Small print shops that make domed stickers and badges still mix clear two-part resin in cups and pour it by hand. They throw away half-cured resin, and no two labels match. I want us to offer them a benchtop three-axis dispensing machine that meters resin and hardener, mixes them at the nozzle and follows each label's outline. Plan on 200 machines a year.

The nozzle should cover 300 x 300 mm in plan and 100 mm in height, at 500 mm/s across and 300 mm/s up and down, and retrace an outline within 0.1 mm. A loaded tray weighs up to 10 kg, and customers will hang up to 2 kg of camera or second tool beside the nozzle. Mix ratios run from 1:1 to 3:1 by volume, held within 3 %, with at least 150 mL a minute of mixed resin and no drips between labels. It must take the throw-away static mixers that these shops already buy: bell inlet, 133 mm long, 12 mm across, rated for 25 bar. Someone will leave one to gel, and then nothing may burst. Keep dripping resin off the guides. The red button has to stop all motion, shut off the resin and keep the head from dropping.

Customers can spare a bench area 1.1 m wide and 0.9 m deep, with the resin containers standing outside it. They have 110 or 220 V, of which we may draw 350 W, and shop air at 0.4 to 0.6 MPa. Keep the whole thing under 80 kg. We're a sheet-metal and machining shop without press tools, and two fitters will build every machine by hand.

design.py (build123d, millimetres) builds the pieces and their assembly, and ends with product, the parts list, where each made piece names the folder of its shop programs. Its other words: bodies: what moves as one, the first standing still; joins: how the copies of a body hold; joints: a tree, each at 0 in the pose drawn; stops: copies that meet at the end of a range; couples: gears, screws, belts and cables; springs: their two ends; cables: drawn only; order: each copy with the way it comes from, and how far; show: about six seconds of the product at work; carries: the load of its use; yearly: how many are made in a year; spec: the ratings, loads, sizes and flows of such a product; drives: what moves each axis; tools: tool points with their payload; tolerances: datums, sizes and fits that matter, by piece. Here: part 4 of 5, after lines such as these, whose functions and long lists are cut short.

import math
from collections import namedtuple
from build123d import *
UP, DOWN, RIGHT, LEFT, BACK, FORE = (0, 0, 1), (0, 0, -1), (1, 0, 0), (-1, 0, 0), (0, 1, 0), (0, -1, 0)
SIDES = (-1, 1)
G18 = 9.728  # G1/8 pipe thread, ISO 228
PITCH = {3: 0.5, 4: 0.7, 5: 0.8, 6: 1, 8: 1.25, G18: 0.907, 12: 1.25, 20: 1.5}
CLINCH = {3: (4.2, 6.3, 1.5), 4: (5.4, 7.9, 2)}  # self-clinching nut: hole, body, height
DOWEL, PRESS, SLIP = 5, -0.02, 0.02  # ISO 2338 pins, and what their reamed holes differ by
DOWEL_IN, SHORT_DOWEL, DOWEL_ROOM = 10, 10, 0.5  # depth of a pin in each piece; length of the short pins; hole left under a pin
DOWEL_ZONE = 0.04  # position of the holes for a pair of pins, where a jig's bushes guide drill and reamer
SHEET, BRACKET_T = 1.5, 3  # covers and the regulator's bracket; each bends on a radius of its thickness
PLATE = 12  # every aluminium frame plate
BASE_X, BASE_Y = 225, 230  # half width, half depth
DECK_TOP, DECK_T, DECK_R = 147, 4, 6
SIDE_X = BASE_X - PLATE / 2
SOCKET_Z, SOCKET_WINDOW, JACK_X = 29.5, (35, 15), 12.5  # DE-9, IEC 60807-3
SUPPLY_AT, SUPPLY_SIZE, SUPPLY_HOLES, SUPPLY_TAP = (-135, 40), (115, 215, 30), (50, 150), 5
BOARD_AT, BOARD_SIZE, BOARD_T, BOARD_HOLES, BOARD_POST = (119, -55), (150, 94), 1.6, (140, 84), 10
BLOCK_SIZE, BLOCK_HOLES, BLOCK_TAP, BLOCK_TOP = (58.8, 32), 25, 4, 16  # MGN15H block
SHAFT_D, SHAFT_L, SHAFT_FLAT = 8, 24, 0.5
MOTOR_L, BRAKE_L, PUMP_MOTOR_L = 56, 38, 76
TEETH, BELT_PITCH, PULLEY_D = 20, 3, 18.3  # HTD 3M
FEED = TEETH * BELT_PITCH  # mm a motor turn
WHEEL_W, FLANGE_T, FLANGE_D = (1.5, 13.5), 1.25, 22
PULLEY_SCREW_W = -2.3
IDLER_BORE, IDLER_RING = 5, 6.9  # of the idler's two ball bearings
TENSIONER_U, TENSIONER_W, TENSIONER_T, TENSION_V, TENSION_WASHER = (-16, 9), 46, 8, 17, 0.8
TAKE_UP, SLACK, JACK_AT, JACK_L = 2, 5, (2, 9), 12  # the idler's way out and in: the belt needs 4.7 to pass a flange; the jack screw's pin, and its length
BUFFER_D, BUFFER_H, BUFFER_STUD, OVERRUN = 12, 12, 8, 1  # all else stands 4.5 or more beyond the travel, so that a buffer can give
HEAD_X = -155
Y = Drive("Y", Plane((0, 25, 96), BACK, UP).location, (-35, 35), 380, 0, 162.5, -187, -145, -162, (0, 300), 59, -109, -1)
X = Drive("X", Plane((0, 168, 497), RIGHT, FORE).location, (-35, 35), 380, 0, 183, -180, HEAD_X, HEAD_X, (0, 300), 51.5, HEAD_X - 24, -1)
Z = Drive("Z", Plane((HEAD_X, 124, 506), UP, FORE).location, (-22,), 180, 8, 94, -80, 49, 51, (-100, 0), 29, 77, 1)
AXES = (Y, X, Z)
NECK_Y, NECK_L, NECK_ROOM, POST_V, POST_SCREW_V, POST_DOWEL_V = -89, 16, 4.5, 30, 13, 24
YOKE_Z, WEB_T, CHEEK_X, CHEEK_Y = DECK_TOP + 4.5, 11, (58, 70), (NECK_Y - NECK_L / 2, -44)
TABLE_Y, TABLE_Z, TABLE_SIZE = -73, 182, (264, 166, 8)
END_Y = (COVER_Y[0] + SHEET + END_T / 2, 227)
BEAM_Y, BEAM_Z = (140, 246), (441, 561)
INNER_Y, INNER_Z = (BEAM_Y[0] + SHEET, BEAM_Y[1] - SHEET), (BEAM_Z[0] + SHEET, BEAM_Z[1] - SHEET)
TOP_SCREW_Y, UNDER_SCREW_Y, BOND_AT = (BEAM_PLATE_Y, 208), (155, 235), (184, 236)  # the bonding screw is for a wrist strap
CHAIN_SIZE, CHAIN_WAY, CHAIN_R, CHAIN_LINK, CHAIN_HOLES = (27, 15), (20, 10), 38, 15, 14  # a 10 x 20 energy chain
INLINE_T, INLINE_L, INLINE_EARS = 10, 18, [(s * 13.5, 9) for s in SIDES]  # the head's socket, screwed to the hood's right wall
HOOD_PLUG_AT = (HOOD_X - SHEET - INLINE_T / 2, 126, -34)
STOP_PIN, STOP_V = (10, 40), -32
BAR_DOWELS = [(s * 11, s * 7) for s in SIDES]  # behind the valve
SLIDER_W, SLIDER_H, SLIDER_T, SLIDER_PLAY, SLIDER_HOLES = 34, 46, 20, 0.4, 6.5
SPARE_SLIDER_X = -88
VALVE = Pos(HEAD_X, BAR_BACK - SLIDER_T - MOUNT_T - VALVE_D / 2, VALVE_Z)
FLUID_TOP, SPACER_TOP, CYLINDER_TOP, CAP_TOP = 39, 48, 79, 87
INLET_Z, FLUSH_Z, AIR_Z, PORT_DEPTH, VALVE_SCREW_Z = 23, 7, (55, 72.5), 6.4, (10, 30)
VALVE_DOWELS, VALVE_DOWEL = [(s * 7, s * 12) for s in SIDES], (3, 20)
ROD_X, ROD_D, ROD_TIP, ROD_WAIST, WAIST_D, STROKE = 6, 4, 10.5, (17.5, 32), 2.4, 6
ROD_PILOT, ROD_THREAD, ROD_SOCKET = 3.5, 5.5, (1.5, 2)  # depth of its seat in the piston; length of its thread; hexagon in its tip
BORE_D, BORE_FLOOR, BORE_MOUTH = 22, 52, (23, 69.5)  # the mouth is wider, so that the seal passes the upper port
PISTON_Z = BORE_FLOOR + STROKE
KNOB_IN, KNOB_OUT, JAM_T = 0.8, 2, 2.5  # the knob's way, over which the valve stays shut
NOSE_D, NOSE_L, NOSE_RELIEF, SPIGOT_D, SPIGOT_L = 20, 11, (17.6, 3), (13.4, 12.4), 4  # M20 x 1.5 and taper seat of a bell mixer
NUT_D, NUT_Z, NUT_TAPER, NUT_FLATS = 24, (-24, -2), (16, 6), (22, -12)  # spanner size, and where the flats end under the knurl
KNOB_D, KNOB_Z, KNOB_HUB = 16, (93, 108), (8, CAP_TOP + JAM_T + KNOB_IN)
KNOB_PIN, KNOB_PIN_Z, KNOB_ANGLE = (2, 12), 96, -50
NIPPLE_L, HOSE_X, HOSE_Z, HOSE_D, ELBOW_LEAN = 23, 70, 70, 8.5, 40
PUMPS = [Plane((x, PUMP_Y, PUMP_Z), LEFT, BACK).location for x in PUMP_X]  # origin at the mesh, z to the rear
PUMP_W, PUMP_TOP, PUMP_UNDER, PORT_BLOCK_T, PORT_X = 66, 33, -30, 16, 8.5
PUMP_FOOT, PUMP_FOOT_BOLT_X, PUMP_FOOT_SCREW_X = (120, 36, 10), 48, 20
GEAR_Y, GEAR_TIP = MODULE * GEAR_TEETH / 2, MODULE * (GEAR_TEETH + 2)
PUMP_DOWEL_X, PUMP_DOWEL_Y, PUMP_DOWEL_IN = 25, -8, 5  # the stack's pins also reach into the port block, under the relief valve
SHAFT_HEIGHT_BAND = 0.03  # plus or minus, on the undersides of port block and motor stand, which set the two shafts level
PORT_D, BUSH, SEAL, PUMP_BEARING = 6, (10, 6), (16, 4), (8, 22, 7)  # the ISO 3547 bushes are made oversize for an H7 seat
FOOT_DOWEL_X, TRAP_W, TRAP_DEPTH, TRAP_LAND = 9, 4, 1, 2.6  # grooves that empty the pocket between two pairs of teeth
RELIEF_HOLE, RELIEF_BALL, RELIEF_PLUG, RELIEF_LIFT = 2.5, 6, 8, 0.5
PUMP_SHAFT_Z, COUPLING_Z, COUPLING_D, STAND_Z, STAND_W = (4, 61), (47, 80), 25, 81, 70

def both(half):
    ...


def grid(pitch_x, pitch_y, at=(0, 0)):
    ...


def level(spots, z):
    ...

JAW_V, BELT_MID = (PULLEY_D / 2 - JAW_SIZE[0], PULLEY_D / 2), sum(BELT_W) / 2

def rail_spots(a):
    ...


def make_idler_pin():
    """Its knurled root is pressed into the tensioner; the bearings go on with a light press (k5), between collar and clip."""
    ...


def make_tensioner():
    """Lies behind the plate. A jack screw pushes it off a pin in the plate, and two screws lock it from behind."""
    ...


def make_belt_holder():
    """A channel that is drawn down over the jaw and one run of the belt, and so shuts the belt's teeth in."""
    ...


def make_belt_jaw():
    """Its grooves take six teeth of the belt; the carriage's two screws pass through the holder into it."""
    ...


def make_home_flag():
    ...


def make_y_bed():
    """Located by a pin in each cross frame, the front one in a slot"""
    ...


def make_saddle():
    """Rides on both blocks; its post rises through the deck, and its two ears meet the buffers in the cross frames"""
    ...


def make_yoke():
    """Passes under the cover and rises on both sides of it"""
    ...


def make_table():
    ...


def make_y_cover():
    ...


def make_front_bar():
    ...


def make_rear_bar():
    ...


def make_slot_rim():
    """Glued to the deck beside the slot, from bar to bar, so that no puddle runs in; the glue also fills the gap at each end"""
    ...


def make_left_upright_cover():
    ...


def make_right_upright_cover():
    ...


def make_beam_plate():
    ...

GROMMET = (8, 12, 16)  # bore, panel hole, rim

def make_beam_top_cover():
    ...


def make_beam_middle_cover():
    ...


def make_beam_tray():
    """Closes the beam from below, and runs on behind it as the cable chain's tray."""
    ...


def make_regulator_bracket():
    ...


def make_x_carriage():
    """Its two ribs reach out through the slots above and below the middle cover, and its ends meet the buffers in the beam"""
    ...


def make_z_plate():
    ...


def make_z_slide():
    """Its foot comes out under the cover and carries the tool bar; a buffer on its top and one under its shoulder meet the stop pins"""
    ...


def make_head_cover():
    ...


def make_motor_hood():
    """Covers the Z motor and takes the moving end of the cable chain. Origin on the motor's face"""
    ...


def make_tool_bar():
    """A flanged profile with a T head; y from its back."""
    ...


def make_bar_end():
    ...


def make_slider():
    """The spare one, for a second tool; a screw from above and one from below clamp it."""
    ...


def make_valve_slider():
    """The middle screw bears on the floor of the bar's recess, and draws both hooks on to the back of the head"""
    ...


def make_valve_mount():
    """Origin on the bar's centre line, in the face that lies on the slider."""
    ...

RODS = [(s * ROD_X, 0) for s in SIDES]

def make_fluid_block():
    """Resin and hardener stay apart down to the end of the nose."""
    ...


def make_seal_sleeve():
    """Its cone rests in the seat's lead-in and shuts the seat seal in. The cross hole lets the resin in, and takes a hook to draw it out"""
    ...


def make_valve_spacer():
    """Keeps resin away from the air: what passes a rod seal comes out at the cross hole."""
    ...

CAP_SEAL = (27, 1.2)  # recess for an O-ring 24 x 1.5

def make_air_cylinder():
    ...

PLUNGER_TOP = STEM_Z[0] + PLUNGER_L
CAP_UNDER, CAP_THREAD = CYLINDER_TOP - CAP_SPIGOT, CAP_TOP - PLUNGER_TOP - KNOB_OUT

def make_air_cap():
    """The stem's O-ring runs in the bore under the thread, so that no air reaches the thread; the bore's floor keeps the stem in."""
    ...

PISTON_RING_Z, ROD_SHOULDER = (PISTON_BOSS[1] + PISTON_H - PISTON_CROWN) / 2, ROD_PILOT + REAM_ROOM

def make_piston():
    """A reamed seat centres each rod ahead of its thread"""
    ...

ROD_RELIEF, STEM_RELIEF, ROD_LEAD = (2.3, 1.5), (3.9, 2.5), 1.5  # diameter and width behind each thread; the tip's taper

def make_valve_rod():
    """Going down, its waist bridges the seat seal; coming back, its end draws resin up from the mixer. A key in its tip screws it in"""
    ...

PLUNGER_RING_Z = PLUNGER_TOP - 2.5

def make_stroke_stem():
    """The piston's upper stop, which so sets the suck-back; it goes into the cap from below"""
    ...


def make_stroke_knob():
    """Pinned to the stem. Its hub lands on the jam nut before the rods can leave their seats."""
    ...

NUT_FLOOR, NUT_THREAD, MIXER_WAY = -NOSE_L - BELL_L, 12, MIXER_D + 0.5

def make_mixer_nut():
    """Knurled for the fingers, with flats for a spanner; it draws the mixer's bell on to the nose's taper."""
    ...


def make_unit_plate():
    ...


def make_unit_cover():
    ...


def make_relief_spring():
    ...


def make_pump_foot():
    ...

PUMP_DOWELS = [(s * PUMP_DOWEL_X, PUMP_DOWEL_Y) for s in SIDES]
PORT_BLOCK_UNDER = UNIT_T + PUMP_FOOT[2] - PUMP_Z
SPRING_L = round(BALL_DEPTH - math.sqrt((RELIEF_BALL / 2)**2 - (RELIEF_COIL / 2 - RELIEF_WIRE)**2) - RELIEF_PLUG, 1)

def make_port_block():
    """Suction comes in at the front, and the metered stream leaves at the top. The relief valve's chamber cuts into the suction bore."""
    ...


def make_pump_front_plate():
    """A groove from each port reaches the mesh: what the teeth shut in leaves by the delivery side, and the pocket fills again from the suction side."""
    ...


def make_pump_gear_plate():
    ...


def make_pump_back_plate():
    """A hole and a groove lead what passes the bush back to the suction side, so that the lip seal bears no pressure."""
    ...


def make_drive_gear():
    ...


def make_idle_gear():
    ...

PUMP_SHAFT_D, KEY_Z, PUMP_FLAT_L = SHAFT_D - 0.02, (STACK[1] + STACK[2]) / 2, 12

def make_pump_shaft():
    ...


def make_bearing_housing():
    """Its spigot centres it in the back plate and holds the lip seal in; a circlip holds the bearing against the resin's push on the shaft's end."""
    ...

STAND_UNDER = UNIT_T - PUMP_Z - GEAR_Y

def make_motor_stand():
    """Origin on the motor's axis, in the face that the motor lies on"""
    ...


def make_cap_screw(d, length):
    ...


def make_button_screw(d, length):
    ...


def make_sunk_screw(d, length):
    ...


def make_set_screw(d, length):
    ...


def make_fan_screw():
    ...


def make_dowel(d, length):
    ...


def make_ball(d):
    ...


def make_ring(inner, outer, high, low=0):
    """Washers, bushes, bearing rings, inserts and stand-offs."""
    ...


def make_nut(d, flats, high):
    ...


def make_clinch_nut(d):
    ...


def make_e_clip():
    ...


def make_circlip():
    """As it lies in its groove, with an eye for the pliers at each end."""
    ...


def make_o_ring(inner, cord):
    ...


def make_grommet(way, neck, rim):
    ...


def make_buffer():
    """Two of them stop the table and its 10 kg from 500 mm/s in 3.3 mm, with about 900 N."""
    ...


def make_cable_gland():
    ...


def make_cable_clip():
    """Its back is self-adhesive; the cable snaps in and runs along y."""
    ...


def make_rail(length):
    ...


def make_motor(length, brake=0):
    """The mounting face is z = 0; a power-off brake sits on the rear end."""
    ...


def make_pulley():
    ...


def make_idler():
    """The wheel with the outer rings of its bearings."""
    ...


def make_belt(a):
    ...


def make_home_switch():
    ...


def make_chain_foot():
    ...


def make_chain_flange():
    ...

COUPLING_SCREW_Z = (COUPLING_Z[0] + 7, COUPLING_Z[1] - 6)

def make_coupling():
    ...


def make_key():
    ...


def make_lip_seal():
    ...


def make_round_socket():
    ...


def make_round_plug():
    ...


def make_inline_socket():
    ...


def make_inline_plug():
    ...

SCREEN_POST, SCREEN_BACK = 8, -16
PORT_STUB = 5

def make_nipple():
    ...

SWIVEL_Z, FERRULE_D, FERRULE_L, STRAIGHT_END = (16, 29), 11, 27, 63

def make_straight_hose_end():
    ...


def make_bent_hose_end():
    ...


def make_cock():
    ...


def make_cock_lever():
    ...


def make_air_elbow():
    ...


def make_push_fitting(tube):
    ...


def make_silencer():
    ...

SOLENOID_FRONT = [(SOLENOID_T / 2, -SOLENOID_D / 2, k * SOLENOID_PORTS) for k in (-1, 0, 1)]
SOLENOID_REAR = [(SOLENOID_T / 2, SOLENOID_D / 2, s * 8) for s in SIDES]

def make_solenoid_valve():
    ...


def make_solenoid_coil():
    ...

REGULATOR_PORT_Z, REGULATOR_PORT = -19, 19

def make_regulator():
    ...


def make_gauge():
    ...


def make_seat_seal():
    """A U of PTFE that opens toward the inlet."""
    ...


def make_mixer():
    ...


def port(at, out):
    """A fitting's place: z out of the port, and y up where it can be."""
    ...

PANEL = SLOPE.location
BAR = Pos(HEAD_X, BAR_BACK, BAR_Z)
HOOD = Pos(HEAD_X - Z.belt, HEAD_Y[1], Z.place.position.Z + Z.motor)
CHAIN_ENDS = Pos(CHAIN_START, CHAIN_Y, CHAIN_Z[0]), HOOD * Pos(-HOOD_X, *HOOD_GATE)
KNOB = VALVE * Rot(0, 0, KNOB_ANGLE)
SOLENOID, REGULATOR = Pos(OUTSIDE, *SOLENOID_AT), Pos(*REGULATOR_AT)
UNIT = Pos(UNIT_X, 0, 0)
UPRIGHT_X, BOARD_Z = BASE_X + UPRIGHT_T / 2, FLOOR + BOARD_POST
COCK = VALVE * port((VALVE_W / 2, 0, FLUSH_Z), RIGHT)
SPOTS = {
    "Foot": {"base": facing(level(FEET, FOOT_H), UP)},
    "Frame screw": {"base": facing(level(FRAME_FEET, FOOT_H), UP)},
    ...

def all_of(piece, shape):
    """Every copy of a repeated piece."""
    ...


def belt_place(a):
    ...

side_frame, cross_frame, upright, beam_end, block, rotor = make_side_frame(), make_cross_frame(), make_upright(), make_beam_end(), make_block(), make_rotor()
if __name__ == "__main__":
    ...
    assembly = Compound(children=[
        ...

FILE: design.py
        *all_of("Motor socket", make_round_socket()),  # Motor socket
        *all_of("Pump socket", make_round_socket()),  # Pump socket
        *all_of("Chain socket", make_round_socket()),  # Chain socket
        *all_of("Socket nut", make_nut(16, 19, 3)),  # Socket nut
        *all_of("Motor plug", make_round_plug()),  # Motor plug
        *all_of("Pump plug", make_round_plug()),  # Pump plug
        *all_of("Chain plug", make_round_plug()),  # Chain plug
        HOOD * Pos(*HOOD_PLUG_AT) * make_inline_socket(),  # Head socket-1
        HOOD * Pos(*HOOD_PLUG_AT) * make_inline_plug(),  # Head plug-1
        *all_of("Grommet", make_grommet(*GROMMET)),  # Grommet
        *all_of("Cable gland", make_cable_gland()),  # Cable gland
        *all_of("Gland nut", make_nut(16, 22, 5)),  # Gland nut
        *all_of("Cable clip", make_cable_clip()),  # Cable clip
        CHAIN_ENDS[0] * make_chain_foot(),  # Chain foot-1
        CHAIN_ENDS[1] * make_chain_flange(),  # Chain flange-1
        Y.place * make_y_bed(),  # Y bed-1
        Y.place * Pos(Y.block, 0, 0) * make_saddle(),  # Saddle-1
        Pos(0, NECK_Y, YOKE_Z) * make_yoke(),  # Yoke-1
        Pos(0, TABLE_Y, TABLE_Z) * make_table(),  # Table-1
        Pos() * make_y_cover(),  # Y cover-1
        Pos(0, END_Y[0], DECK_TOP) * make_front_bar(),  # Front bar-1
        Pos(0, END_Y[1], DECK_TOP) * make_rear_bar(),  # Rear bar-1
        *all_of("Slot rim", make_slot_rim()),  # Slot rim
        *[Pos(s * UPRIGHT_X, 0, 0) * upright for s in SIDES],  # Upright
        Pos(-BASE_X, 0, 0) * make_left_upright_cover(),  # Left upright cover-1
        Pos(BASE_X, 0, 0) * make_right_upright_cover(),  # Right upright cover-1
        *[Pos(s * SIDE_X, 0, 0) * beam_end for s in SIDES],  # Beam end
        X.place * make_beam_plate(),  # Beam plate-1
        Pos() * make_beam_top_cover(),  # Beam top cover-1
        Plane((0, INNER_Y[0], X.place.position.Z), RIGHT, FORE).location * make_beam_middle_cover(),  # Beam middle cover-1
        Pos() * make_beam_tray(),  # Beam tray-1
        Pos(*BOND_AT, BEAM_Z[1]) * make_cap_screw(4, 10),  # Bonding screw-1
        X.place * Pos(X.block, 0, 0) * make_x_carriage(),  # X carriage-1
        Z.place * make_z_plate(),  # Z plate-1
        Z.place * make_z_slide(),  # Z slide-1
        Pos(HEAD_X, 0, 0) * make_head_cover(),  # Head cover-1
        HOOD * make_motor_hood(),  # Motor hood-1
        *all_of("Rail", make_rail(X.rail_l)),  # Rail
        *all_of("Block", block),  # Block
        *all_of("Z rail", make_rail(Z.rail_l)),  # Z rail
        *all_of("Z block", block),  # Z block
        *all_of("Motor", make_motor(MOTOR_L)),  # Motor
        *all_of("Rotor", rotor),  # Rotor
        *all_of("Z motor", make_motor(MOTOR_L, BRAKE_L)),  # Z motor
        *all_of("Z rotor", rotor),  # Z rotor
        *all_of("Pulley", make_pulley()),  # Pulley
        belt_place(Y) * make_belt(Y),  # Y belt-1
        belt_place(X) * make_belt(X),  # X belt-1
        belt_place(Z) * make_belt(Z),  # Z belt-1
        *all_of("Tensioner", make_tensioner()),  # Tensioner
        *all_of("Idler pin", make_idler_pin()),  # Idler pin
        *all_of("Idler", make_idler()),  # Idler
        *all_of("Idler inner ring", make_ring(IDLER_BORE, IDLER_RING, *WHEEL_W[::-1])),  # Idler inner ring
        *all_of("Idler clip", make_e_clip()),  # Idler clip
        *all_of("Belt holder", make_belt_holder()),  # Belt holder
        *all_of("Belt jaw", make_belt_jaw()),  # Belt jaw
        *all_of("Buffer", make_buffer()),  # Buffer
        *all_of("Stop pin", make_dowel(*STOP_PIN)),  # Stop pin
        *all_of("Home switch", make_home_switch()),  # Home switch
        *all_of("Home flag", make_home_flag()),  # Home flag
        BAR * make_tool_bar(),  # Tool bar-1
        *all_of("Bar end", make_bar_end()),  # Bar end
        BAR * Pos(SPARE_SLIDER_X, 0, 0) * make_slider(),  # Slider-1
        BAR * make_valve_slider(),  # Valve slider-1
        BAR * Pos(0, -SLIDER_T, 0) * make_valve_mount(),  # Valve mount-1
        VALVE * make_fluid_block(),  # Fluid block-1
        VALVE * make_valve_spacer(),  # Valve spacer-1
        VALVE * make_air_cylinder(),  # Air cylinder-1
        VALVE * make_air_cap(),  # Air cap-1
        VALVE * Pos(0, 0, PISTON_Z) * make_piston(),  # Piston-1
        *all_of("Valve rod", make_valve_rod()),  # Valve rod
        *all_of("Seal sleeve", make_seal_sleeve()),  # Seal sleeve
        *all_of("Seat seal", make_seat_seal()),  # Seat seal
        *all_of("Rod seal", make_o_ring(ROD_D, 2.5)),  # Rod seal
        *all_of("Air seal", make_o_ring(ROD_D, 2)),  # Air seal
        VALVE * Pos(0, 0, PISTON_Z + PISTON_RING_Z) * make_o_ring(18, 2),  # Piston seal-1
        VALVE * Pos(0, 0, CYLINDER_TOP - CAP_SEAL[1] / 2) * make_o_ring(24, 1.5),  # Cap seal-1
        KNOB * make_stroke_stem(),  # Stroke stem-1
        VALVE * Pos(0, 0, PLUNGER_RING_Z) * make_o_ring(5.5, 1.5),  # Stem seal-1
        KNOB * make_stroke_knob(),  # Stroke knob-1
        *all_of("Knob pin", make_dowel(*KNOB_PIN)),  # Knob pin
        VALVE * Pos(0, 0, CAP_TOP) * make_nut(5, 8, JAM_T),  # Jam nut-1
        VALVE * make_mixer(),  # Mixer-1
        VALVE * make_mixer_nut(),  # Mixer nut-1
        COCK * make_cock(),  # Flush cock-1
        COCK * make_cock_lever(),  # Cock lever-1
        *all_of("Air elbow", make_air_elbow()),  # Air elbow
        *all_of("Nipple", make_nipple()),  # Nipple
        *all_of("Bent hose end", make_bent_hose_end()),  # Bent hose end
        *all_of("Straight hose end", make_straight_hose_end()),  # Straight hose end
        SOLENOID * make_solenoid_valve(),  # Solenoid valve-1
        SOLENOID * make_solenoid_coil(),  # Solenoid coil-1
        *all_of("Silencer", make_silencer()),  # Silencer
        *all_of("Valve line fitting", make_push_fitting(4)),  # Valve line fitting
        *all_of("Air fitting", make_push_fitting(6)),  # Air fitting
        REGULATOR * make_regulator_bracket(),  # Regulator bracket-1
        REGULATOR * make_regulator(),  # Regulator-1
        REGULATOR * make_ring(28, 34, 10, BRACKET_T),  # Regulator ring-1
        REGULATOR * port((REGULATOR_PORT, 0, REGULATOR_PORT_Z), RIGHT) * make_gauge(),  # Gauge-1
        UNIT * make_unit_plate(),  # Unit plate-1
        UNIT * make_unit_cover(),  # Unit cover-1
        *all_of("Pump foot", make_pump_foot()),  # Pump foot
        *all_of("Port block", make_port_block()),  # Port block
        *all_of("Relief ball", make_ball(RELIEF_BALL)),  # Relief ball
        *all_of("Relief spring", make_relief_spring()),  # Relief spring
        *all_of("Relief plug", make_set_screw(RELIEF_PLUG, RELIEF_PLUG)),  # Relief plug
        *all_of("Pump front plate", make_pump_front_plate()),  # Pump front plate
        *all_of("Pump gear plate", make_pump_gear_plate()),  # Pump gear plate
        *all_of("Pump back plate", make_pump_back_plate()),  # Pump back plate
        *all_of("Drive gear", make_drive_gear()),  # Drive gear
        *all_of("Idle gear", make_idle_gear()),  # Idle gear
        *all_of("Pump shaft", make_pump_shaft()),  # Pump shaft
        *all_of("Key", make_key()),  # Key
        *all_of("Idle pin", make_dowel(SHAFT_D, 20)),  # Idle pin
        *all_of("Bush", make_ring(SHAFT_D + SLIP, BUSH[0] - PRESS, BUSH[1])),  # Bush
        *all_of("Lip seal", make_lip_seal()),  # Lip seal
        *all_of("Port seal", make_o_ring(7, 1.5)),  # Port seal
        *all_of("Bearing housing", make_bearing_housing()),  # Bearing housing
        *all_of("Pump inner ring", make_ring(PUMP_BEARING[0], 12.5, PUMP_BEARING[2])),  # Pump inner ring
        *all_of("Pump outer ring", make_ring(12.6, *PUMP_BEARING[1:])),  # Pump outer ring
        *all_of("Circlip", make_circlip()),  # Circlip
        *all_of("Coupling", make_coupling()),  # Coupling
        *all_of("Motor stand", make_motor_stand()),  # Motor stand
        *all_of("Pump motor", make_motor(PUMP_MOTOR_L)),  # Pump motor
        *all_of("Pump rotor", rotor),  # Pump rotor
        *all_of("Suction fitting", make_push_fitting(8)),  # Suction fitting
        *all_of("Frame screw", make_cap_screw(6, 20)),  # Frame screw
        *all_of("Side screw", make_button_screw(6, 25)),  # Side screw
        *all_of("Upright screw", make_cap_screw(6, 25)),  # Upright screw
        *all_of("Tie screw", make_cap_screw(6, 40)),  # Tie screw
        *all_of("Deck screw", make_sunk_screw(4, 12)),  # Deck screw
        *all_of("End bar screw", make_sunk_screw(3, 12)),  # End bar screw
        *all_of("Cover screw", make_button_screw(4, 8)),  # Cover screw
        *all_of("Small screw", make_button_screw(3, 8)),  # Small screw
        *all_of("Supply screw", make_cap_screw(4, 14)),  # Supply screw
        *all_of("Fan screw", make_fan_screw()),  # Fan screw
        *all_of("Rail screw", make_cap_screw(3, 12)),  # Rail screw
        *all_of("Block screw", make_cap_screw(3, 8)),  # Block screw
        *all_of("Motor screw", make_cap_screw(4, 12)),  # Motor screw
        *all_of("Pulley screw", make_set_screw(4, 5)),  # Pulley screw
        *all_of("Tension screw", make_button_screw(4, 20)),  # Tension screw
        *all_of("Tension washer", make_ring(4.3, 9, TENSION_WASHER)),  # Tension washer
        *all_of("Jack set screw", make_set_screw(4, JACK_L)),  # Jack set screw
        *all_of("Jaw screw", make_sunk_screw(3, 10)),  # Jaw screw
        *all_of("Clamp screw", make_cap_screw(3, 16)),  # Clamp screw
        *all_of("Plate screw", make_cap_screw(5, 16)),  # Plate screw
        *all_of("Yoke screw", make_cap_screw(5, 20)),  # Yoke screw
        *all_of("Table screw", make_cap_screw(5, 12)),  # Table screw
        *all_of("Bar screw", make_sunk_screw(4, 20)),  # Bar screw
        *all_of("Long screw", make_cap_screw(4, 20)),  # Long screw
        *all_of("Set screw", make_set_screw(4, 8)),  # Set screw
        *all_of("Valve screw", make_cap_screw(3, 50)),  # Valve screw
        *all_of("Solenoid screw", make_cap_screw(3, 25)),  # Solenoid screw
        *all_of("Stand screw", make_sunk_screw(6, 20)),  # Stand screw
        *all_of("Pump screw", make_cap_screw(5, 40)),  # Pump screw
        *all_of("Unit bolt", make_cap_screw(8, 20)),  # Unit bolt
        *all_of("Unit washer", make_ring(8.4, 16, 1.6)),  # Unit washer
        *all_of("Dowel", make_dowel(DOWEL, 2 * DOWEL_IN)),  # Dowel
        *all_of("Short dowel", make_dowel(DOWEL, SHORT_DOWEL)),  # Short dowel
        *all_of("Foot dowel", make_dowel(DOWEL, 30)),  # Foot dowel
        *all_of("Pump dowel", make_dowel(DOWEL, 30)),  # Pump dowel
        *all_of("Valve dowel", make_dowel(*VALVE_DOWEL)),  # Valve dowel
        *all_of("Beam dowel", make_dowel(DOWEL, 30)),  # Beam dowel
        *all_of("Clinch nut M4", make_clinch_nut(4)),  # Clinch nut M4
        *all_of("Clinch nut M3", make_clinch_nut(3)),  # Clinch nut M3
        *all_of("Screen post", make_ring(3, CLINCH[3][0], SCREEN_POST)),  # Screen post
    ])


# ================================================================ the product
def named(piece, *groups):
    """The names of a repeated piece's copies in those groups."""
    keys = [key for key, places in SPOTS[piece].items() for _ in places]
    return [f"{piece}-{k + 1}" for k, key in enumerate(keys) if key in groups]


def several(pieces, *groups):
    return [name for piece in pieces for name in named(piece, *groups)]


def ones(*pieces):
    return [f"{piece}-1" for piece in pieces]


def rounded(vector):
    return [round(v, 3) + 0.0 for v in vector]


def toward(place, way):
    """A direction of that place, in the machine's coordinates."""
    return rounded((place * Pos(*way)).position - place.position)


def spot(place, at=(0, 0, 0)):
    return rounded((place * Pos(*at)).position)


def made(piece, material, finish):
    return {piece: {"folder": piece.lower().replace(" ", "_"), "material": material, "finish": finish, **({"threads": MATING_THREADS[piece]} if piece in MATING_THREADS else {})}}


def bought(name, material, finish, grams, threads=()):
    return {"bought": name, "material": material, "finish": finish, "grams": grams, **({"threads": list(threads)} if threads else {})}


def thread(male, d, start, way, length, pitch=None):
    return {"male": male, "d": d, "pitch": pitch or PITCH[d], "from": rounded(start), "to": rounded(Vector(start) + Vector(way) * length)}


ALU, PROFILE, STEEL, SHEET_STEEL, STAINLESS, PUMP_STEEL = "aluminium 6061-T6", "aluminium 6063-T6", "mild steel S235", "steel DC01", "stainless steel 303", "alloy steel 42CrMo4"
SPRING_WIRE = "stainless steel 304"
WHITE, BLACK, SILVER = "#d3d6d6 paint", "#17191c anodised aluminium", "aluminium"
MADE = [
    (STEEL, WHITE, ["Bottom plate", "Deck"]), (ALU, WHITE, ["Side frame", "Upright"]),
    (SHEET_STEEL, WHITE, ["Console", "Y cover", "Left upright cover", "Right upright cover", "Beam top cover", "Beam middle cover", "Beam tray", "Motor hood"]),
    (SHEET_STEEL, "zinc steel", ["Rear panel", "Socket plate", "Home flag", "Regulator bracket"]), ("PC", "#232f5c plastic", ["Overlay"]), ("ABS", "#dcdede plastic", ["Head cover"]),
    (ALU, SILVER, ["Cross frame", "Y bed", "Saddle", "Yoke", "Table", "Front bar", "Rear bar", "Z plate", "Z slide", "Tensioner", "Belt holder", "Belt jaw", "Bar end", "Valve mount", "Piston"]),
    (ALU, BLACK, ["Beam end", "Beam plate", "X carriage", "Bearing housing", "Motor stand"]), (ALU, "#48524f anodised aluminium", ["Valve spacer", "Air cylinder", "Air cap"]), (PROFILE, SILVER, ["Tool bar", "Slider", "Valve slider", "Slot rim"]),
    (STAINLESS, "stainless steel", ["Fluid block", "Seal sleeve", "Valve rod", "Stroke stem", "Stroke knob", "Mixer nut"]), (SPRING_WIRE, "stainless steel", ["Relief spring"]),
    (STEEL, "#0c6c82 paint", ["Unit plate"]), (SHEET_STEEL, "#1f86b8 paint", ["Unit cover"]), (STEEL, "blackened steel", ["Pump foot", "Port block"]),
    (PUMP_STEEL, "nickel", ["Pump front plate", "Pump gear plate", "Pump back plate", "Idler pin"]), (PUMP_STEEL, "steel", ["Drive gear", "Idle gear", "Pump shaft"]), ("FR4", "green plastic", ["Controller"]),
]
STANDARD = {
    "Frame screw": "ISO4762 M6x20", "Side screw": "ISO7380 M6x25", "Upright screw": "ISO4762 M6x25", "Tie screw": "ISO4762 M6x40", "Deck screw": "ISO10642 M4x12", "End bar screw": "ISO10642 M3x12",
    "Cover screw": "ISO7380 M4x8", "Small screw": "ISO7380 M3x8", "Supply screw": "ISO4762 M4x14", "Fan screw": "TAPPING 4.2x9.5", "Rail screw": "ISO4762 M3x12", "Block screw": "ISO4762 M3x8",
    "Motor screw": "ISO4762 M4x12", "Pulley screw": "ISO4026 M4x5", "Tension screw": "ISO7380 M4x20", "Tension washer": "ISO7089 M4", "Jaw screw": "ISO10642 M3x10", "Plate screw": "ISO4762 M5x16", "Yoke screw": "ISO4762 M5x20",
    "Table screw": "ISO4762 M5x12", "Bar screw": "ISO10642 M4x20", "Long screw": "ISO4762 M4x20", "Set screw": "ISO4026 M4x8", "Valve screw": "ISO4762 M3x50",
    "Solenoid screw": "ISO4762 M3x25", "Stand screw": "ISO10642 M6x20", "Pump screw": "ISO4762 M5x40", "Unit bolt": "ISO4762 M8x20", "Unit washer": "ISO7089 M8", "Bonding screw": "ISO4762 M4x10",
    "Jack set screw": "ISO4026 M4x12", "Clamp screw": "ISO4762 M3x16", "Earth screw": "ISO7380 M4x6", "Relief plug": "ISO4026 M8x8",
    "Short dowel": "ISO2338 5x10", "Foot dowel": "ISO2338 5x30", "Pump dowel": "ISO2338 5x30", "Valve dowel": "ISO2338 3x20", "Stop pin": "ISO2338 10x40", "Knob pin": "ISO2338 2x12",
    "Dowel": "ISO2338 5x20", "Beam dowel": "ISO2338 5x30", "Clinch nut M4": "CLINCH M4", "Clinch nut M3": "CLINCH M3", "Screen post": "STANDOFF M3x8",
    "Idler clip": "DIN6799 4", "Pump inner ring": "BEARING 608", "Pump outer ring": "BEARING 608", "Jam nut": "ISO4035 M5", "Earth nut": "ISO4032 M4",
    "Earth stud": "STUD M4x8", "Cable gland": "GLAND M16",
}
O_RINGS = {"rubber EPDM": {"Rod seal": "4x2.5", "Port seal": "7x1.5"},  # what resin, amine hardener and ketone flush wet; fitted with silicone grease
           "rubber NBR": {"Air seal": "4x2", "Piston seal": "18x2", "Cap seal": "24x1.5", "Stem seal": "5.5x1.5"}}
BRIGHT_SCREWS = ("Cover screw", "Small screw", "Deck screw", "Side screw", "Bar screw", "Long screw", "Unit bolt")
MATING_THREADS = {
    "Stroke stem": [thread(True, 5, (0, 0, KNOB_HUB[1]), DOWN, KNOB_HUB[1] - PLUNGER_TOP - STEM_RELIEF[1])], "Air cap": [thread(False, 5, (0, 0, CAP_TOP), DOWN, CAP_THREAD)],
    "Valve rod": [thread(True, 3, (0, 0, PISTON_Z + ROD_SHOULDER + ROD_THREAD), DOWN, ROD_THREAD - ROD_RELIEF[1])], "Piston": [thread(False, 3, at, UP, ROD_THREAD + 1.5) for at in level(RODS, ROD_SHOULDER)],
    "Fluid block": [thread(True, NOSE_D, (0, 0, -NOSE_L), UP, NOSE_L - NOSE_RELIEF[1])], "Mixer nut": [thread(False, NOSE_D, (0, 0, NUT_Z[1]), DOWN, NUT_THREAD)],
}
ORIGIN = (0, 0, 0)
PIPE_STUB = thread(True, G18, ORIGIN, DOWN, PORT_STUB)
BLOCK_THREADS = [thread(False, 3, at, DOWN, BLOCK_TAP) for at in level(grid(BLOCK_HOLES, BLOCK_HOLES), BLOCK_TOP)]
SWIVEL = [thread(False, 12, (0, 0, SWIVEL_Z[0]), UP, NIPPLE_L - SWIVEL_Z[0])]
BUTTON_THREAD = [thread(True, 22, ORIGIN, DOWN, 16, 1)]
GUIDE, Z_GUIDE = f"linear guide MGN15H, rail {X.rail_l} long", f"linear guide MGN15H, rail {Z.rail_l} long"
STEPPER, BRAKED, PUMP_STEPPER = "stepper motor NEMA 23, 1.2 N m, 2.8 A", "stepper motor NEMA 23, 1.2 N m, 2.8 A, with 24 V 4 W power-off brake of 2 N m", "stepper motor NEMA 23, 2.2 N m, 3 A"
STOP, START = "emergency stop switch 22 mm, latching, 24 V 3 A", "push button switch 22 mm, 24 V 3 A"
POLES = (("Motor", 4), ("Pump", 8), ("Chain", 9))  # so that the plugs can't be swapped
TOOTHED_IDLER = f"toothed idler HTD 3M, {TEETH} teeth, with two ball bearings, bore {IDLER_BORE}"
ENERGY_CHAIN = f"energy chain 10 x 20, radius {CHAIN_R}, 19 links of {CHAIN_LINK}, with foot and flange end brackets"
BALL_COCK, FIVE_PORT = "brass ball cock G1/8 PN40 with hose tail", "solenoid valve 5/2 G1/8, spring return, 24 V 3 W"
BOUGHT = {
    "Rail": bought(GUIDE, "bearing steel 100Cr6", "steel", 400), "Block": bought(GUIDE, "bearing steel 100Cr6", "steel", 92, BLOCK_THREADS),
    "Z rail": bought(Z_GUIDE, "bearing steel 100Cr6", "steel", 190), "Z block": bought(Z_GUIDE, "bearing steel 100Cr6", "steel", 92, BLOCK_THREADS),
    "Motor": bought(STEPPER, "steel", "blackened steel", 520), "Rotor": bought(STEPPER, "steel", "steel", 180),
    "Z motor": bought(BRAKED, "steel", "blackened steel", 900), "Z rotor": bought(BRAKED, "steel", "steel", 200),
    "Pump motor": bought(PUMP_STEPPER, "steel", "blackened steel", 830), "Pump rotor": bought(PUMP_STEPPER, "steel", "steel", 270),
    "Pulley": bought(f"timing pulley HTD 3M, {TEETH} teeth, bore 8", "aluminium", SILVER, 11, [thread(False, 4, (9, 0, PULLEY_SCREW_W), LEFT, 5)]),
    **{f"{a.name} belt": bought(f"timing belt HTD {2 * (a.motor - a.idler) + FEED:.0f}-3M-9", "rubber CR", "black rubber", round((a.motor - a.idler) / 20)) for a in AXES},
    "Idler": bought(TOOTHED_IDLER, "aluminium", SILVER, 9), "Idler inner ring": bought(TOOTHED_IDLER, "bearing steel 100Cr6", "steel", 2),
    "Buffer": bought("polyurethane buffer 12 x 12, 80 Shore A, with M5 stud", "TPU", "black rubber", 4, [thread(True, 5, ORIGIN, DOWN, BUFFER_STUD)]),
    "Chain foot": bought(ENERGY_CHAIN, "PA6-GF30", "black plastic", 35), "Chain flange": bought(ENERGY_CHAIN, "PA6-GF30", "black plastic", 35),  # each with half of the links
    "Foot": bought("rubber foot 40 x 16 with M8 stud", "rubber", "black rubber", 40, [thread(True, 8, ORIGIN, DOWN, 9)]),
    "Home switch": bought("slotted optical sensor 24 V NPN, slot 5", "PC", "black plastic", 3),
    "Touch screen": bought("touch screen module 5.7 inch, RS-232, 24 V 4 W, with three status lamps", "glass", "#8fa2f2 plastic", 260),
    "Stop switch": bought(STOP, "PA6", "black plastic", 35, BUTTON_THREAD), "Stop knob": bought(STOP, "PA6", "#d01c34 plastic", 10),
    "Start switch": bought(START, "brass", "chrome", 30, BUTTON_THREAD), "Start cap": bought(START, "PC", "#1c8060 plastic", 3),
    "Button nut": bought("panel nut M22 x 1", "brass", "chrome", 6, [thread(False, 22, ORIGIN, UP, 4, 1)]),
    "Data socket": bought("D-sub socket DE-9", "PBT-GF30 V0", "black plastic", 7, [thread(False, 3, (s * JACK_X, 0, 0), DOWN, 4.5) for s in SIDES]),
    "Jack screw": bought("D-sub jack screw M3", "brass", "chrome", 1, [thread(True, 3, ORIGIN, DOWN, 6)]),
    "Power supply": bought("enclosed power supply 110/220 V to 24 V 14.6 A 350 W, with fan", "aluminium", SILVER, 760, [thread(False, 4, at, UP, SUPPLY_TAP) for at in level(grid(*SUPPLY_HOLES), 0)]),
    "Driver": bought("microstepping driver DM542, 20 to 50 V, 4.2 A peak", "aluminium", "black plastic", 230),
    "Stop relay": bought("force-guided flange relay IEC 61810-3, coil 24 V 1 W, make contact 16 A, break contact", "PBT-GF30 V0", "black plastic", 55),
    "Inrush limiter": bought("active inrush current limiter 24 V 16 A, 2.5 ohm bridged 0.1 s after each switch-on, in a flange case", "PBT-GF30 V0", "black plastic", 45),
    **{f"{name} fuse holder": bought(f"panel fuse holder 5 x 20 with {amps} A time-lag fuse", "PA6 V0", "black plastic", 8, [thread(True, 12, ORIGIN, UP, 10, 1)]) for name, amps in (("Axis", 10), ("Pump", 5))},
    "Fuse holder nut": bought("panel nut M12 x 1", "PA6", "black plastic", 1, [thread(False, 12, ORIGIN, UP, 2.5, 1)]),
    "Head socket": bought("keyed flange socket, 10 poles, 5 A, with M3 inserts", "PA6 V0", "black plastic", 6, [thread(False, 3, (INLINE_T / 2, y, z), LEFT, INLINE_T) for y, z in INLINE_EARS]),
    "Head plug": bought("keyed cable plug, 10 poles, 5 A, with latch", "PA6 V0", "black plastic", 4),
    "Board post": bought("hexagon stand-off M3 x 10, male and female", "brass", "brass", 2, [thread(True, 3, ORIGIN, DOWN, 6), thread(False, 3, (0, 0, BOARD_POST), DOWN, 8)]),
    "Earth lug": bought("ring terminal M4 for the earth wire", "copper", "zinc steel", 1),
    "Toothed washer": bought("toothed lock washer DIN 6797 A 4.3", "spring steel", "zinc steel", 0.2),
    "Mains inlet": bought("mains inlet IEC C14 with switch, 6.3 A fuse and filter, 250 V", "PA6 V0", "black plastic", 70),
    "Fan": bought("fan 60 x 15, 24 V 2 W", "PBT-GF30 V0", "black plastic", 35),
    **{f"{name} socket": bought(f"panel socket GX16, {poles} poles, 5 A", "zinc", "chrome", 10, [thread(True, 16, ORIGIN, UP, 10, 1), thread(True, 16, (0, 0, -2), DOWN, 8, 1)]) for name, poles in POLES},
    "Socket nut": bought("panel nut M16 x 1", "brass", "chrome", 3, [thread(False, 16, ORIGIN, UP, 3, 1)]),
    **{f"{name} plug": bought(f"keyed cable plug GX16, {poles} poles, 5 A, with cord grip", "zinc", "chrome", 18, [thread(False, 16, (0, 0, -3), DOWN, 7, 1)]) for name, poles in POLES},
    "Gland nut": bought("gland lock nut M16 x 1.5", "PA6", "black plastic", 2, [thread(False, 16, ORIGIN, UP, 5, 1.5)]),
    "Grommet": bought("cable grommet 8 x 12", "rubber", "black rubber", 1),
    "Cable clip": bought("self-adhesive cable clip for 6 to 7 mm", "PA6", "black plastic", 1),
    **{piece: {"bought": f"ORING {size}", "material": rubber} for rubber, rings in O_RINGS.items() for piece, size in rings.items()},
    "Seat seal": {**bought("spring-energised PTFE rod seal 4 x 6.9 x 2.4, 150 bar", "PTFE", "white plastic", 0.1), "flexible": True},
    "Relief ball": {"bought": f"BALL {RELIEF_BALL}", "material": "stainless steel 420"},
    "Idle pin": bought("hardened and ground dowel pin ISO 8734 8 x 20, 60 HRC", "bearing steel 100Cr6", "steel", 8),
    "Mixer": bought("static mixer, bell inlet, 24 elements, 25 bar", "PP", "#4f9c80 plastic", 8),
    "Flush cock": bought(BALL_COCK, "brass", "brass", 45, [PIPE_STUB]), "Cock lever": bought(BALL_COCK, "steel", "#b8283c plastic", 6),
    "Air elbow": bought("push-in elbow M5 for 4 mm tube", "PBT-GF30", "#14182a plastic", 4, [thread(True, 5, ORIGIN, DOWN, 3.5)]),
    "Nipple": bought("hose nipple G1/8 to M12 x 1.25", "brass", "brass", 15, [PIPE_STUB, thread(True, 12, (0, 0, 14), UP, NIPPLE_L - 14)]),
    "Bent hose end": bought("crimped hose end, 90 degrees, swivel nut M12 x 1.25, 100 bar", "steel", "brass", 35, SWIVEL),
    "Straight hose end": bought("crimped hose end, straight, swivel nut M12 x 1.25, 100 bar", "steel", "brass", 28, SWIVEL),
    "Solenoid valve": bought(FIVE_PORT, "aluminium", SILVER, 70, [thread(False, G18, at, way, PORT_DEPTH) for spots, way in ((SOLENOID_FRONT, BACK), (SOLENOID_REAR, FORE)) for at in spots]),
    "Solenoid coil": bought(FIVE_PORT, "PA6", "black plastic", 50),
    "Silencer": bought("sintered silencer G1/8", "brass", "brass", 8, [PIPE_STUB]),
    **{piece: bought(f"push-in fitting G1/8 for {tube} mm tube", "brass", "#4a6cc0 plastic", 9, [PIPE_STUB]) for piece, tube in (("Valve line fitting", 4), ("Air fitting", 6), ("Suction fitting", 8))},
    "Regulator": bought("air regulator G1/8, 0.05 to 0.85 MPa", "aluminium", "black plastic", 150,
                        [thread(True, 28, ORIGIN, UP, 12, 1.5), *[thread(False, G18, Vector(0, 0, REGULATOR_PORT_Z) - Vector(way) * REGULATOR_PORT, way, PORT_DEPTH) for way in (BACK, FORE, LEFT)]]),
    "Regulator ring": bought("panel ring M28 x 1.5", "acetal (POM)", "#b8283c plastic", 4, [thread(False, 28, (0, 0, BRACKET_T), UP, 10 - BRACKET_T, 1.5)]),
    "Gauge": bought("pressure gauge 1 MPa, back stem G1/8", "steel", "black paint", 50, [PIPE_STUB]),
    "Key": bought("parallel key DIN 6885 A 2 x 2 x 6", "steel C45", "steel", 0.2),
    "Bush": bought("wrapped PTFE-lined stainless bush ISO 3547, 8 x 10 x 6", "stainless steel 316", "stainless steel", 1.2),
    "Circlip": {**bought("circlip for bores DIN 472 22 x 1", "spring steel", "blackened steel", 1), "flexible": True},
    "Lip seal": bought("shaft seal 8 x 16 x 4", "rubber EPDM", "black rubber", 1.5),
    "Coupling": bought("jaw coupling 25 x 33, bores 8, 5 N m", "aluminium", SILVER, 36, [thread(False, 4, (COUPLING_D / 2, 0, z), LEFT, 8.5) for z in COUPLING_SCREW_Z]),
}


def guide(a):
    return ("Z rail", "Z block", "Z motor", "Z rotor") if a is Z else ("Rail", "Block", "Motor", "Rotor")


def riding(a):
    """What an axis moves of its own drive."""
    return several([guide(a)[1], "Block screw", "Belt holder", "Belt jaw", "Jaw screw", "Clamp screw", "Home flag"], a.name) + named("Small screw", a.name + " flag")


def standing(a):
    """What stays on an axis's plate."""
    pieces = [*guide(a)[::2], "Rail screw", "Motor screw", "Tensioner", "Idler pin", "Idler inner ring", "Idler clip", "Tension washer", "Tension screw", "Jack set screw", "Short dowel", "Home switch"]
    return several(pieces, a.name) + named("Dowel", a.name + " jack") + named("Small screw", a.name + " switch") + ones(a.name + " belt")

BODIES = {
    "frame": [],
    "table": riding(Y) + ones("Saddle", "Yoke", "Table") + several(["Dowel", "Short dowel", "Yoke screw", "Table screw"], "saddle", "yoke", "table"),
    "head": riding(X) + standing(Z) + ones("X carriage", "Z plate", "Head cover", "Motor hood", "Chain flange", "Head socket", "Head plug")
    + several(["Dowel", "Stop pin", "Plate screw", "Small screw", "Grommet", "Clinch nut M3"], "carriage", "Z plate", "head cover", "hood", "chain flange", "head socket"),
    "tool": riding(Z) + named("Buffer", "Z") + ones("Z slide", "Tool bar", "Slider", "Valve slider", "Valve mount", "Fluid block", "Valve spacer", "Air cylinder", "Air cap", "Cap seal",
                                                    "Stroke stem", "Stem seal", "Stroke knob", "Jam nut", "Mixer", "Mixer nut", "Flush cock", "Cock lever")
    + several(["Dowel", "Bar screw", "Bar end", "Supply screw", "Long screw", "Set screw", "Deck screw", "Seat seal", "Rod seal", "Air seal", "Seal sleeve", "Valve dowel", "Valve screw", "Knob pin",
               "Air elbow", "Nipple", "Bent hose end"], "slide", "bar", "valve", "spare", "slider", "mount"),
    "piston": ones("Piston", "Piston seal") + named("Valve rod", "valve"),
    **{f"{a.name} motor": several([guide(a)[3], "Pulley", "Pulley screw"], a.name) for a in AXES},
    **{f"{a.name} idler": named("Idler", a.name) for a in AXES},
    **{f"pump {n}": several(["Pump rotor", "Coupling", "Set screw", "Pump shaft", "Key", "Drive gear", "Pump inner ring"], n) for n in "AB"},
    **{f"idle gear {n}": named("Idle gear", n) for n in "AB"},
    **{f"relief ball {n}": named("Relief ball", n) for n in "AB"},
}


def joined(names, others, how):
    """Each of the names to the one other piece, or to its own."""
    return [[a, b, how] for a, b in zip(names, others * (len(names) // len(others)) if len(others) == 1 else others)]


PLATES = {"Y": "Y bed", "X": "Beam plate", "Z": "Z plate"}
JOINS = [
    ["Overlay-1", "Console-1", "glue"], ["Head plug-1", "Head socket-1", "snap"],
    *joined(named("Slot rim", "deck"), ones("Deck"), "glue"), *joined(named("Cable clip", "upright"), ones("Right upright cover"), "glue"),
    *joined(named("Dowel", "base"), ["Side frame-1"] * 2 + ["Side frame-2"] * 2, "press"),
    *joined(named("Dowel", "bed"), ["Cross frame-1", "Cross frame-2"], "press"),
    *joined(named("Dowel", "stand"), ["Motor stand-1"] * 2 + ["Motor stand-2"] * 2, "press"),
    *[join for a in AXES for join in joined(named("Short dowel", a.name) + named("Dowel", a.name + " jack"), ones(PLATES[a.name]), "press")],
    *[join for piece, group, seat in (
        ("Dowel", "floor", "Bottom plate"), ("Short dowel", "table", "Yoke"), ("Stop pin", "Z plate", "Z plate"), ("Valve dowel", "valve", "Valve spacer"), ("Knob pin", "valve", "Stroke knob"),
        ("Earth stud", "console", "Console"), ("Clinch nut M3", "tray", "Beam tray"), ("Clinch nut M3", "hood", "Motor hood"),
        ("Beam dowel", "beam", "Beam plate"), ("Dowel", "saddle", "Saddle"), ("Dowel", "carriage", "X carriage"), ("Dowel", "slide", "Z slide"),
        ("Clinch nut M4", "console", "Console"), ("Screen post", "console", "Console"), ("Clinch nut M3", "rear", "Rear panel"), ("Earth stud", "rear", "Rear panel"), ("Clinch nut M4", "beam", "Beam top cover"),
        ("Clinch nut M4", "upright", "Right upright cover"), ("Clinch nut M3", "upright", "Right upright cover")) for join in joined(named(piece, group), ones(seat), "press")],
    *joined(named("Grommet", *SPOTS["Grommet"]), ones("Right upright cover", "Motor hood"), "snap"),
    *[join for a in AXES for piece, seat, how in (("Idler pin", "Tensioner", "press"), ("Idler inner ring", "Idler pin", "press"), ("Idler clip", "Idler pin", "snap"))
      for join in joined(named(piece, a.name), named(seat, a.name), how)],
    *[join for n in "AB" for piece, group, seat, how in (
        ("Foot dowel", "", "Pump foot", "press"), ("Pump dowel", "", "Pump front plate", "press"), ("Idle pin", "", "Pump front plate", "press"), ("Bush", " front", "Pump front plate", "press"), ("Bush", " back", "Pump back plate", "press"),
        ("Lip seal", "", "Pump back plate", "press"), ("Pump outer ring", "", "Bearing housing", "press"), ("Circlip", "", "Bearing housing", "snap"),
        ("Pump inner ring", "", "Pump shaft", "glue"))  # the inner ring sits in retaining compound
      for join in joined(named(piece, n + group), named(seat, n), how)],
]
CARRIERS = {"Y": ("frame", "table"), "X": ("frame", "head"), "Z": ("head", "tool")}
# Z's range is the slide's: at -100 the long mixer ends 1 mm over the bare table, so each program keeps a lower limit for its tray.
JOINTS = [
    *[{"name": a.name, "type": "slide", "on": CARRIERS[a.name][0], "moves": CARRIERS[a.name][1], "at": spot(a.place, (a.block, a.rails[0], 7)), "axis": toward(a.place, RIGHT), "range": list(a.travel)} for a in AXES],
    *[{"name": f"{a.name} {wheel}", "type": "hinge", "on": CARRIERS[a.name][0], "moves": f"{a.name} {wheel}", "at": spot(a.place, (u, a.belt, BELT_MID)), "axis": toward(a.place, UP)}
      for a in AXES for wheel, u in (("motor", a.motor), ("idler", a.idler))],
    {"name": "valve", "type": "slide", "on": "tool", "moves": "piston", "at": spot(VALVE, (0, 0, PISTON_Z + PISTON_RING_Z)), "axis": DOWN, "range": [0, STROKE]},
    *[{"name": f"{body} {n}", "type": "hinge", "on": "frame", "moves": f"{body} {n}", "at": spot(place, (0, y, KEY_Z)), "axis": FORE}
      for n, place in zip("AB", PUMPS) for body, y in (("pump", GEAR_Y), ("idle gear", -GEAR_Y))],
    *[{"name": f"relief {n}", "type": "slide", "on": "frame", "moves": f"relief ball {n}", "at": spot(place), "axis": toward(place, UP), "range": [0, RELIEF_LIFT], "holds_by": "load"}
      for n, (place,) in SPOTS["Relief ball"].items()],
]
SPRINGS = [{"copy": named("Relief spring", n)[0], "from": ["frame", spot(place)], "to": [f"relief ball {n}", spot(place, (0, 0, SPRING_L))]} for n, (place,) in SPOTS["Relief spring"].items()]
STOPS = [
    {"joint": "valve", "at": 0, "between": ones("Piston", "Stroke stem")}, {"joint": "valve", "at": STROKE, "between": ones("Piston", "Air cylinder")},
    *[{"joint": f"relief {n}", "at": 0, "between": several(["Relief ball", "Port block"], n)} for n in "AB"],
]
COUPLES = [
    *[{"follows": f"{a.name} motor", "drive": a.name, "ratio": -360 / FEED, "between": several(["Pulley", "Belt holder"], a.name), "belt": f"{a.name} belt-1"} for a in AXES],
    *[{"follows": f"{a.name} idler", "drive": f"{a.name} motor", "between": several(["Idler", "Pulley"], a.name), "belt": f"{a.name} belt-1"} for a in AXES],
    *[{"follows": f"idle gear {n}", "drive": f"pump {n}", "ratio": -1, "between": several(["Idle gear", "Drive gear"], n)} for n in "AB"],
]
BELT_PULL = round(1.2 * 2 * math.pi / FEED * 1000)  # N from 1.2 N m of holding torque; about 60 % of it is left at speed
AIR_PUSH = round(0.5 * math.pi * BORE_D**2 / 4)  # N at 0.5 MPa
DRIVES = [
    *[{"joint": a.name, "by": several(guide(a)[2:], a.name), "rated": round(0.6 * BELT_PULL), "peak": BELT_PULL, "speed": 300 if a is Z else 500, "brake": a is Z} for a in AXES],
    *[{"joint": f"pump {n}", "by": several(["Pump motor", "Pump rotor"], n), "rated": 1.5, "peak": 2.2, "speed": 900} for n in "AB"],
    {"joint": "valve", "by": ones("Air cylinder", "Piston"), "rated": round(0.8 * AIR_PUSH), "peak": AIR_PUSH, "speed": 50},
]
UNDERSIDES = {"Port block": [(0, PORT_BLOCK_UNDER, -PORT_BLOCK_T / 2)], "Motor stand": [(0, STAND_UNDER, -PLATE / 2)]}
TOLERANCES = {piece: {"general": "ISO 2768-mK", "features": [{"at": rounded(at), "position": DOWEL_ZONE} for at in holes]
                      + [{"at": rounded(at), "place": SHAFT_HEIGHT_BAND} for at in UNDERSIDES.get(piece, [])]} for piece, holes in {
    "Pump foot": [(x, 0, PUMP_FOOT[2] / 2) for x in both(FOOT_DOWEL_X)],
    "Port block": [(x, PORT_BLOCK_UNDER + DOWEL_IN / 2, -PORT_BLOCK_T / 2) for x in both(FOOT_DOWEL_X)] + level(PUMP_DOWELS, -PUMP_DOWEL_IN / 2),
    "Motor stand": [(x, STAND_UNDER + DOWEL_IN / 2, -PLATE / 2) for x in both(FOOT_DOWEL_X)],
    "Tool bar": [(x, -DOWEL_IN / 2, z) for x, z in BAR_DOWELS],
}.items()}


# ---------------------------------------------------------------- order of assembly
def put(names, way, travel=60):
    return [{"put": list(names), "from": list(way), "travel": travel}]


def fit(piece, *groups, travel=60, sense=1):
    """Puts copies in along their own z, all that point the same way in one step."""
    places, ways = [place for key, some in SPOTS[piece].items() if key in groups for place in some], {}
    for name, place in zip(named(piece, *groups), places):
        ways.setdefault(tuple(toward(place, (0, 0, sense))), []).append(name)
    return [step for way, names in ways.items() for step in put(names, way, travel)]


def group(name, first, *steps):
    """Pieces that are put together aside, on the first."""
    return [{"group": name, "steps": [{"put": list(first)}, *[step for some in steps for step in some]]}]


def rail_screws(a, v, movers):
    """One rail's screws: the far half first, then those of the home half, with what covers them run to the far end."""
    screws = [(name, u) for name, (u, across) in zip(named("Rail screw", a.name), rail_spots(a)) if across == v]
    far, near = ([name for name, u in screws if (u * a.home >= 0) == at_home] for at_home in (False, True))
    off, aside = toward(a.place, UP), {name: toward(a.place, (sum(a.travel), 0, 0)) for name in movers}
    return [*put(far, off), {**put(near, off)[0], "aside": aside}]


def pin_steps(a):
    return [*fit("Short dowel", a.name), *fit("Dowel", f"{a.name} jack")]


def drive_steps(a):
    """Tensioner, rails, motor, idler and belt go on to an axis's plate. The first rail is pushed against its two pins and screwed down; the belt goes on with the tensioner slack."""
    n, off, under = a.name, toward(a.place, UP), toward(a.place, DOWN)
    rails, blocks = (named(piece, n) for piece in guide(a)[:2])
    return [
        *group(f"{n} tensioner", named("Tensioner", n), fit("Idler pin", n)), *put([f"@{n} tensioner"], under), *fit("Tension washer", n), *fit("Tension screw", n),
        *[step for pair in zip(rails, blocks) for step in put(pair, off)], *rail_screws(a, a.rails[0], blocks[:1]),
        *group(f"{n} motor", several(guide(a)[2:], n), put(named("Pulley", n), off), fit("Pulley screw", n)), *put([f"@{n} motor"], under), *fit("Motor screw", n, travel=110),
        *put(several(["Idler", "Idler inner ring"], n), off), *put(named("Idler clip", n), toward(a.place, LEFT), 12),
        *fit("Home switch", n), *fit("Small screw", f"{n} switch"), {"put": ones(f"{n} belt"), "in_place": "wound"}, *fit("Jack set screw", n, travel=20),
    ]


def carriage_steps(a, carriage, *more):
    """The jaw is laid in the belt's teeth and the holder screwed down over both. The carriage then sets the second rail parallel, as that is screwed down."""
    n, off, across = a.name, toward(a.place, UP), toward(a.place, BACK)
    return [
        *put(named("Belt jaw", n), off), *put(named("Belt holder", n), off), *fit("Jaw screw", n),
        *group(f"{n} carriage", ones(carriage), put(named("Home flag", n), across), fit("Small screw", f"{n} flag"), *more),
        *put([f"@{n} carriage"], off), *fit("Block screw", n), *fit("Clamp screw", n), *[step for v in a.rails[1:] for step in rail_screws(a, v, riding(a) + ones(carriage))],
    ]


def earth_steps(name):
    return [*fit("Toothed washer", name, travel=15), *fit("Earth lug", name, travel=15), *fit("Earth nut", name, travel=15), *fit("Earth screw", name)]


def cover_with_gland(cover, name, way):
    return [*group(cover, ones(cover), fit("Clinch nut M3", name), fit("Cable gland", name), fit("Gland nut", name)), *put([f"@{cover}"], way, 130)]


def pump_steps(n):
    one = lambda piece, way=BACK, label="": put(named(piece, n + label), way, 80)
    return [
        *group(f"front plate {n}", named("Pump front plate", n), one("Pump dowel")),
        *group(f"back plate {n}", named("Pump back plate", n), one("Bush", FORE, " back"), one("Lip seal")),
        *group(f"shaft {n}", named("Pump shaft", n), one("Key", UP), one("Drive gear", FORE)),
        *group(f"housing {n}", named("Bearing housing", n), put(several(["Pump inner ring", "Pump outer ring"], n), BACK), one("Circlip")),
        *group(f"foot {n}", named("Pump foot", n), fit("Foot dowel", n)),
        *group(f"pump {n}", named("Port block", n), put([f"@foot {n}"], DOWN), fit("Stand screw", n), fit("Relief ball", n), fit("Relief spring", n, sense=-1), fit("Relief plug", n),
               one("Port seal"), put([f"@front plate {n}"], BACK), one("Idle pin"), one("Bush", BACK, " front"),
               one("Pump gear plate"), put([f"@shaft {n}"], BACK), one("Idle gear"), put([f"@back plate {n}"], BACK), fit("Pump screw", n), put([f"@housing {n}"], BACK), fit("Long screw", n),
               one("Coupling"), fit("Suction fitting", n), fit("Nipple", n)),
        *put([f"@pump {n}"], UP, 120), *put(several(["Pump motor", "Pump rotor"], n), BACK), *fit("Motor screw", n, travel=90), *fit("Set screw", n),
    ]


OUT_OF_PANEL, INTO_PANEL = toward(PANEL, UP), toward(PANEL, DOWN)
ORDER = [
    {"put": ones("Bottom plate")}, *fit("Foot", "base"), *fit("Dowel", "floor"),
    *put(["Cross frame-1", "Cross frame-2"], UP, 130), *put(["Side frame-1", "Side frame-2"], UP, 130), *fit("Frame screw", "base"), *fit("Side screw", "base"), *fit("Dowel", "base", "bed"), *fit("Buffer", "Y"),
    *fit("Toothed washer", "base", travel=130), *put(ones("Power supply", "Stop relay", "Inrush limiter") + several(["Earth lug", "Driver"], "base"), UP, 130), *fit("Supply screw", "supply"), *fit("Cover screw", "drivers", "earth", travel=130),
    *fit("Board post", "base", travel=130), *put(ones("Controller"), UP, 130), *fit("Small screw", "relay", "board", travel=130),
    *group("socket", ones("Socket plate"), put(ones("Data socket"), BACK), fit("Jack screw", "socket")), *put(["@socket"], FORE), *fit("Small screw", "socket"),
    *group("Y axis", ones("Y bed"), pin_steps(Y), drive_steps(Y)), *put(["@Y axis"], UP, 130), *fit("Plate screw", "bed", travel=80), *carriage_steps(Y, "Saddle"), *fit("Dowel", "saddle"),
    *group("console", ones("Console"), fit("Clinch nut M4", "console", travel=15), fit("Screen post", "console", sense=-1), fit("Earth stud", "console", sense=-1), earth_steps("console"),
           put(ones("Overlay"), OUT_OF_PANEL), put(ones("Touch screen"), INTO_PANEL, 20), fit("Small screw", "screen", travel=15),
           put(ones("Stop switch", "Stop knob"), OUT_OF_PANEL), put(ones("Start switch", "Start cap"), OUT_OF_PANEL), fit("Button nut", "console", travel=45)),
    *put(["@console"], FORE, 120), *fit("Cover screw", "console"),
    *group("rear panel", ones("Rear panel"), fit("Clinch nut M3", "rear"), fit("Earth stud", "rear", sense=-1), put(ones("Mains inlet", "Motor socket", "Pump socket"), BACK), fit("Small screw", "inlet"), fit("Socket nut", "Motor", "Pump"),
           put(ones("Axis fuse holder", "Pump fuse holder"), BACK), fit("Fuse holder nut", "rear"), put(ones("Fan"), FORE), fit("Fan screw", "rear"), earth_steps("rear")),
    *put(["@rear panel"], BACK), *fit("Cover screw", "rear"),
    *group("deck", ones("Deck"), put(ones("Front bar", "Rear bar"), UP), fit("End bar screw", "deck"), fit("Slot rim", "deck"), earth_steps("deck")), *put(["@deck"], UP), *fit("Deck screw", "deck"),
    *group("yoke", ones("Yoke"), fit("Short dowel", "table")), *put(["@yoke"], UP), *fit("Yoke screw", "yoke"), *put(ones("Y cover"), UP), *fit("Cover screw", "Y cover"), *fit("Small screw", "Y cover"), *put(ones("Table"), UP), *fit("Table screw", "table"),
    *[step for k in (1, 2) for step in group(f"beam end {k}", [f"Beam end-{k}"], fit("Buffer", f"X {k}"))],
    *group("beam", ones("Beam plate"), pin_steps(X), drive_steps(X), carriage_steps(X, "X carriage"), fit("Dowel", "carriage"), put(["@beam end 1"], LEFT), put(["@beam end 2"], RIGHT), fit("Beam dowel", "beam"),
           put(ones("Beam middle cover"), FORE), fit("Cover screw", "middle"), cover_with_gland("Beam tray", "tray", DOWN), fit("Small screw", "tray")),
    *put(["Upright-1"], LEFT), *put(["@beam"], RIGHT), *fit("Upright screw", "left"), *fit("Tie screw", "left"), *put(["Upright-2"], RIGHT), *fit("Upright screw", "right"), *fit("Tie screw", "right"),
    *group("top cover", ones("Beam top cover"), fit("Clinch nut M4", "beam"), put(ones("Chain socket"), BACK), fit("Socket nut", "Chain"), put(ones("Bonding screw"), UP), earth_steps("beam")),
    *put(["@top cover"], UP, 130), *fit("Small screw", "beam top"),
    *group("right cover", ones("Right upright cover"), fit("Clinch nut M4", "upright"), fit("Clinch nut M3", "upright"), fit("Grommet", "upright")),
    *put(["@right cover"], RIGHT), *put(ones("Left upright cover"), LEFT), *fit("Cover screw", "uprights"), *fit("Cable clip", "upright"),
    *group("solenoid", ones("Solenoid valve", "Solenoid coil"), fit("Silencer", "solenoid"), fit("Air fitting", "solenoid"), fit("Valve line fitting", "solenoid")), *put(["@solenoid"], RIGHT), *fit("Solenoid screw", "upright"),
    *put(ones("Regulator bracket"), RIGHT), *fit("Cover screw", "bracket"), *put(ones("Regulator"), DOWN), *put(ones("Regulator ring"), UP), *put(ones("Gauge"), RIGHT), *fit("Air fitting", "regulator"),
    *group("Z plate", ones("Z plate"), pin_steps(Z), fit("Stop pin", "Z plate")), *put(["@Z plate"], FORE), *fit("Plate screw", "Z plate"),
    *drive_steps(Z), *carriage_steps(Z, "Z slide", fit("Buffer", "Z"), fit("Dowel", "slide")),
    *group("hood", ones("Motor hood"), fit("Grommet", "hood"), fit("Clinch nut M3", "hood", travel=20), put(ones("Head socket"), DOWN), fit("Small screw", "head socket")),
    *put(["@hood"], BACK, 150), *fit("Small screw", "hood", travel=160),
    {"put": ones("Chain foot", "Chain flange"), "path": [[-20, 0, 0], [0, 0, 200]]}, *fit("Small screw", "chain foot", "chain flange"), *put(ones("Head plug"), DOWN, 50),
    *put(ones("Tool bar"), FORE), *fit("Bar screw", "bar"), *put(ones("Valve slider"), LEFT, 130), *put(ones("Slider"), LEFT), *put(["Bar end-1"], LEFT), *put(["Bar end-2"], RIGHT), *fit("Supply screw", "bar"),
    *fit("Set screw", "slider", travel=10), *fit("Long screw", "spare", travel=30), *put(ones("Head cover"), FORE, 90), *fit("Small screw", "head cover"),
    *group("piston", ones("Piston"), put(named("Valve rod", "valve"), DOWN), put(ones("Piston seal"), UP)),
    *group("spacer", ones("Valve spacer"), fit("Valve dowel", "valve")), *group("cylinder", ones("Air cylinder"), fit("Air seal", "valve", sense=-1)),
    *group("stem", ones("Stroke stem"), put(ones("Stem seal"), DOWN)),
    *group("cap", ones("Air cap"), put(["@stem"], DOWN), put(ones("Jam nut"), UP), put(ones("Stroke knob"), UP), fit("Knob pin", "valve")),
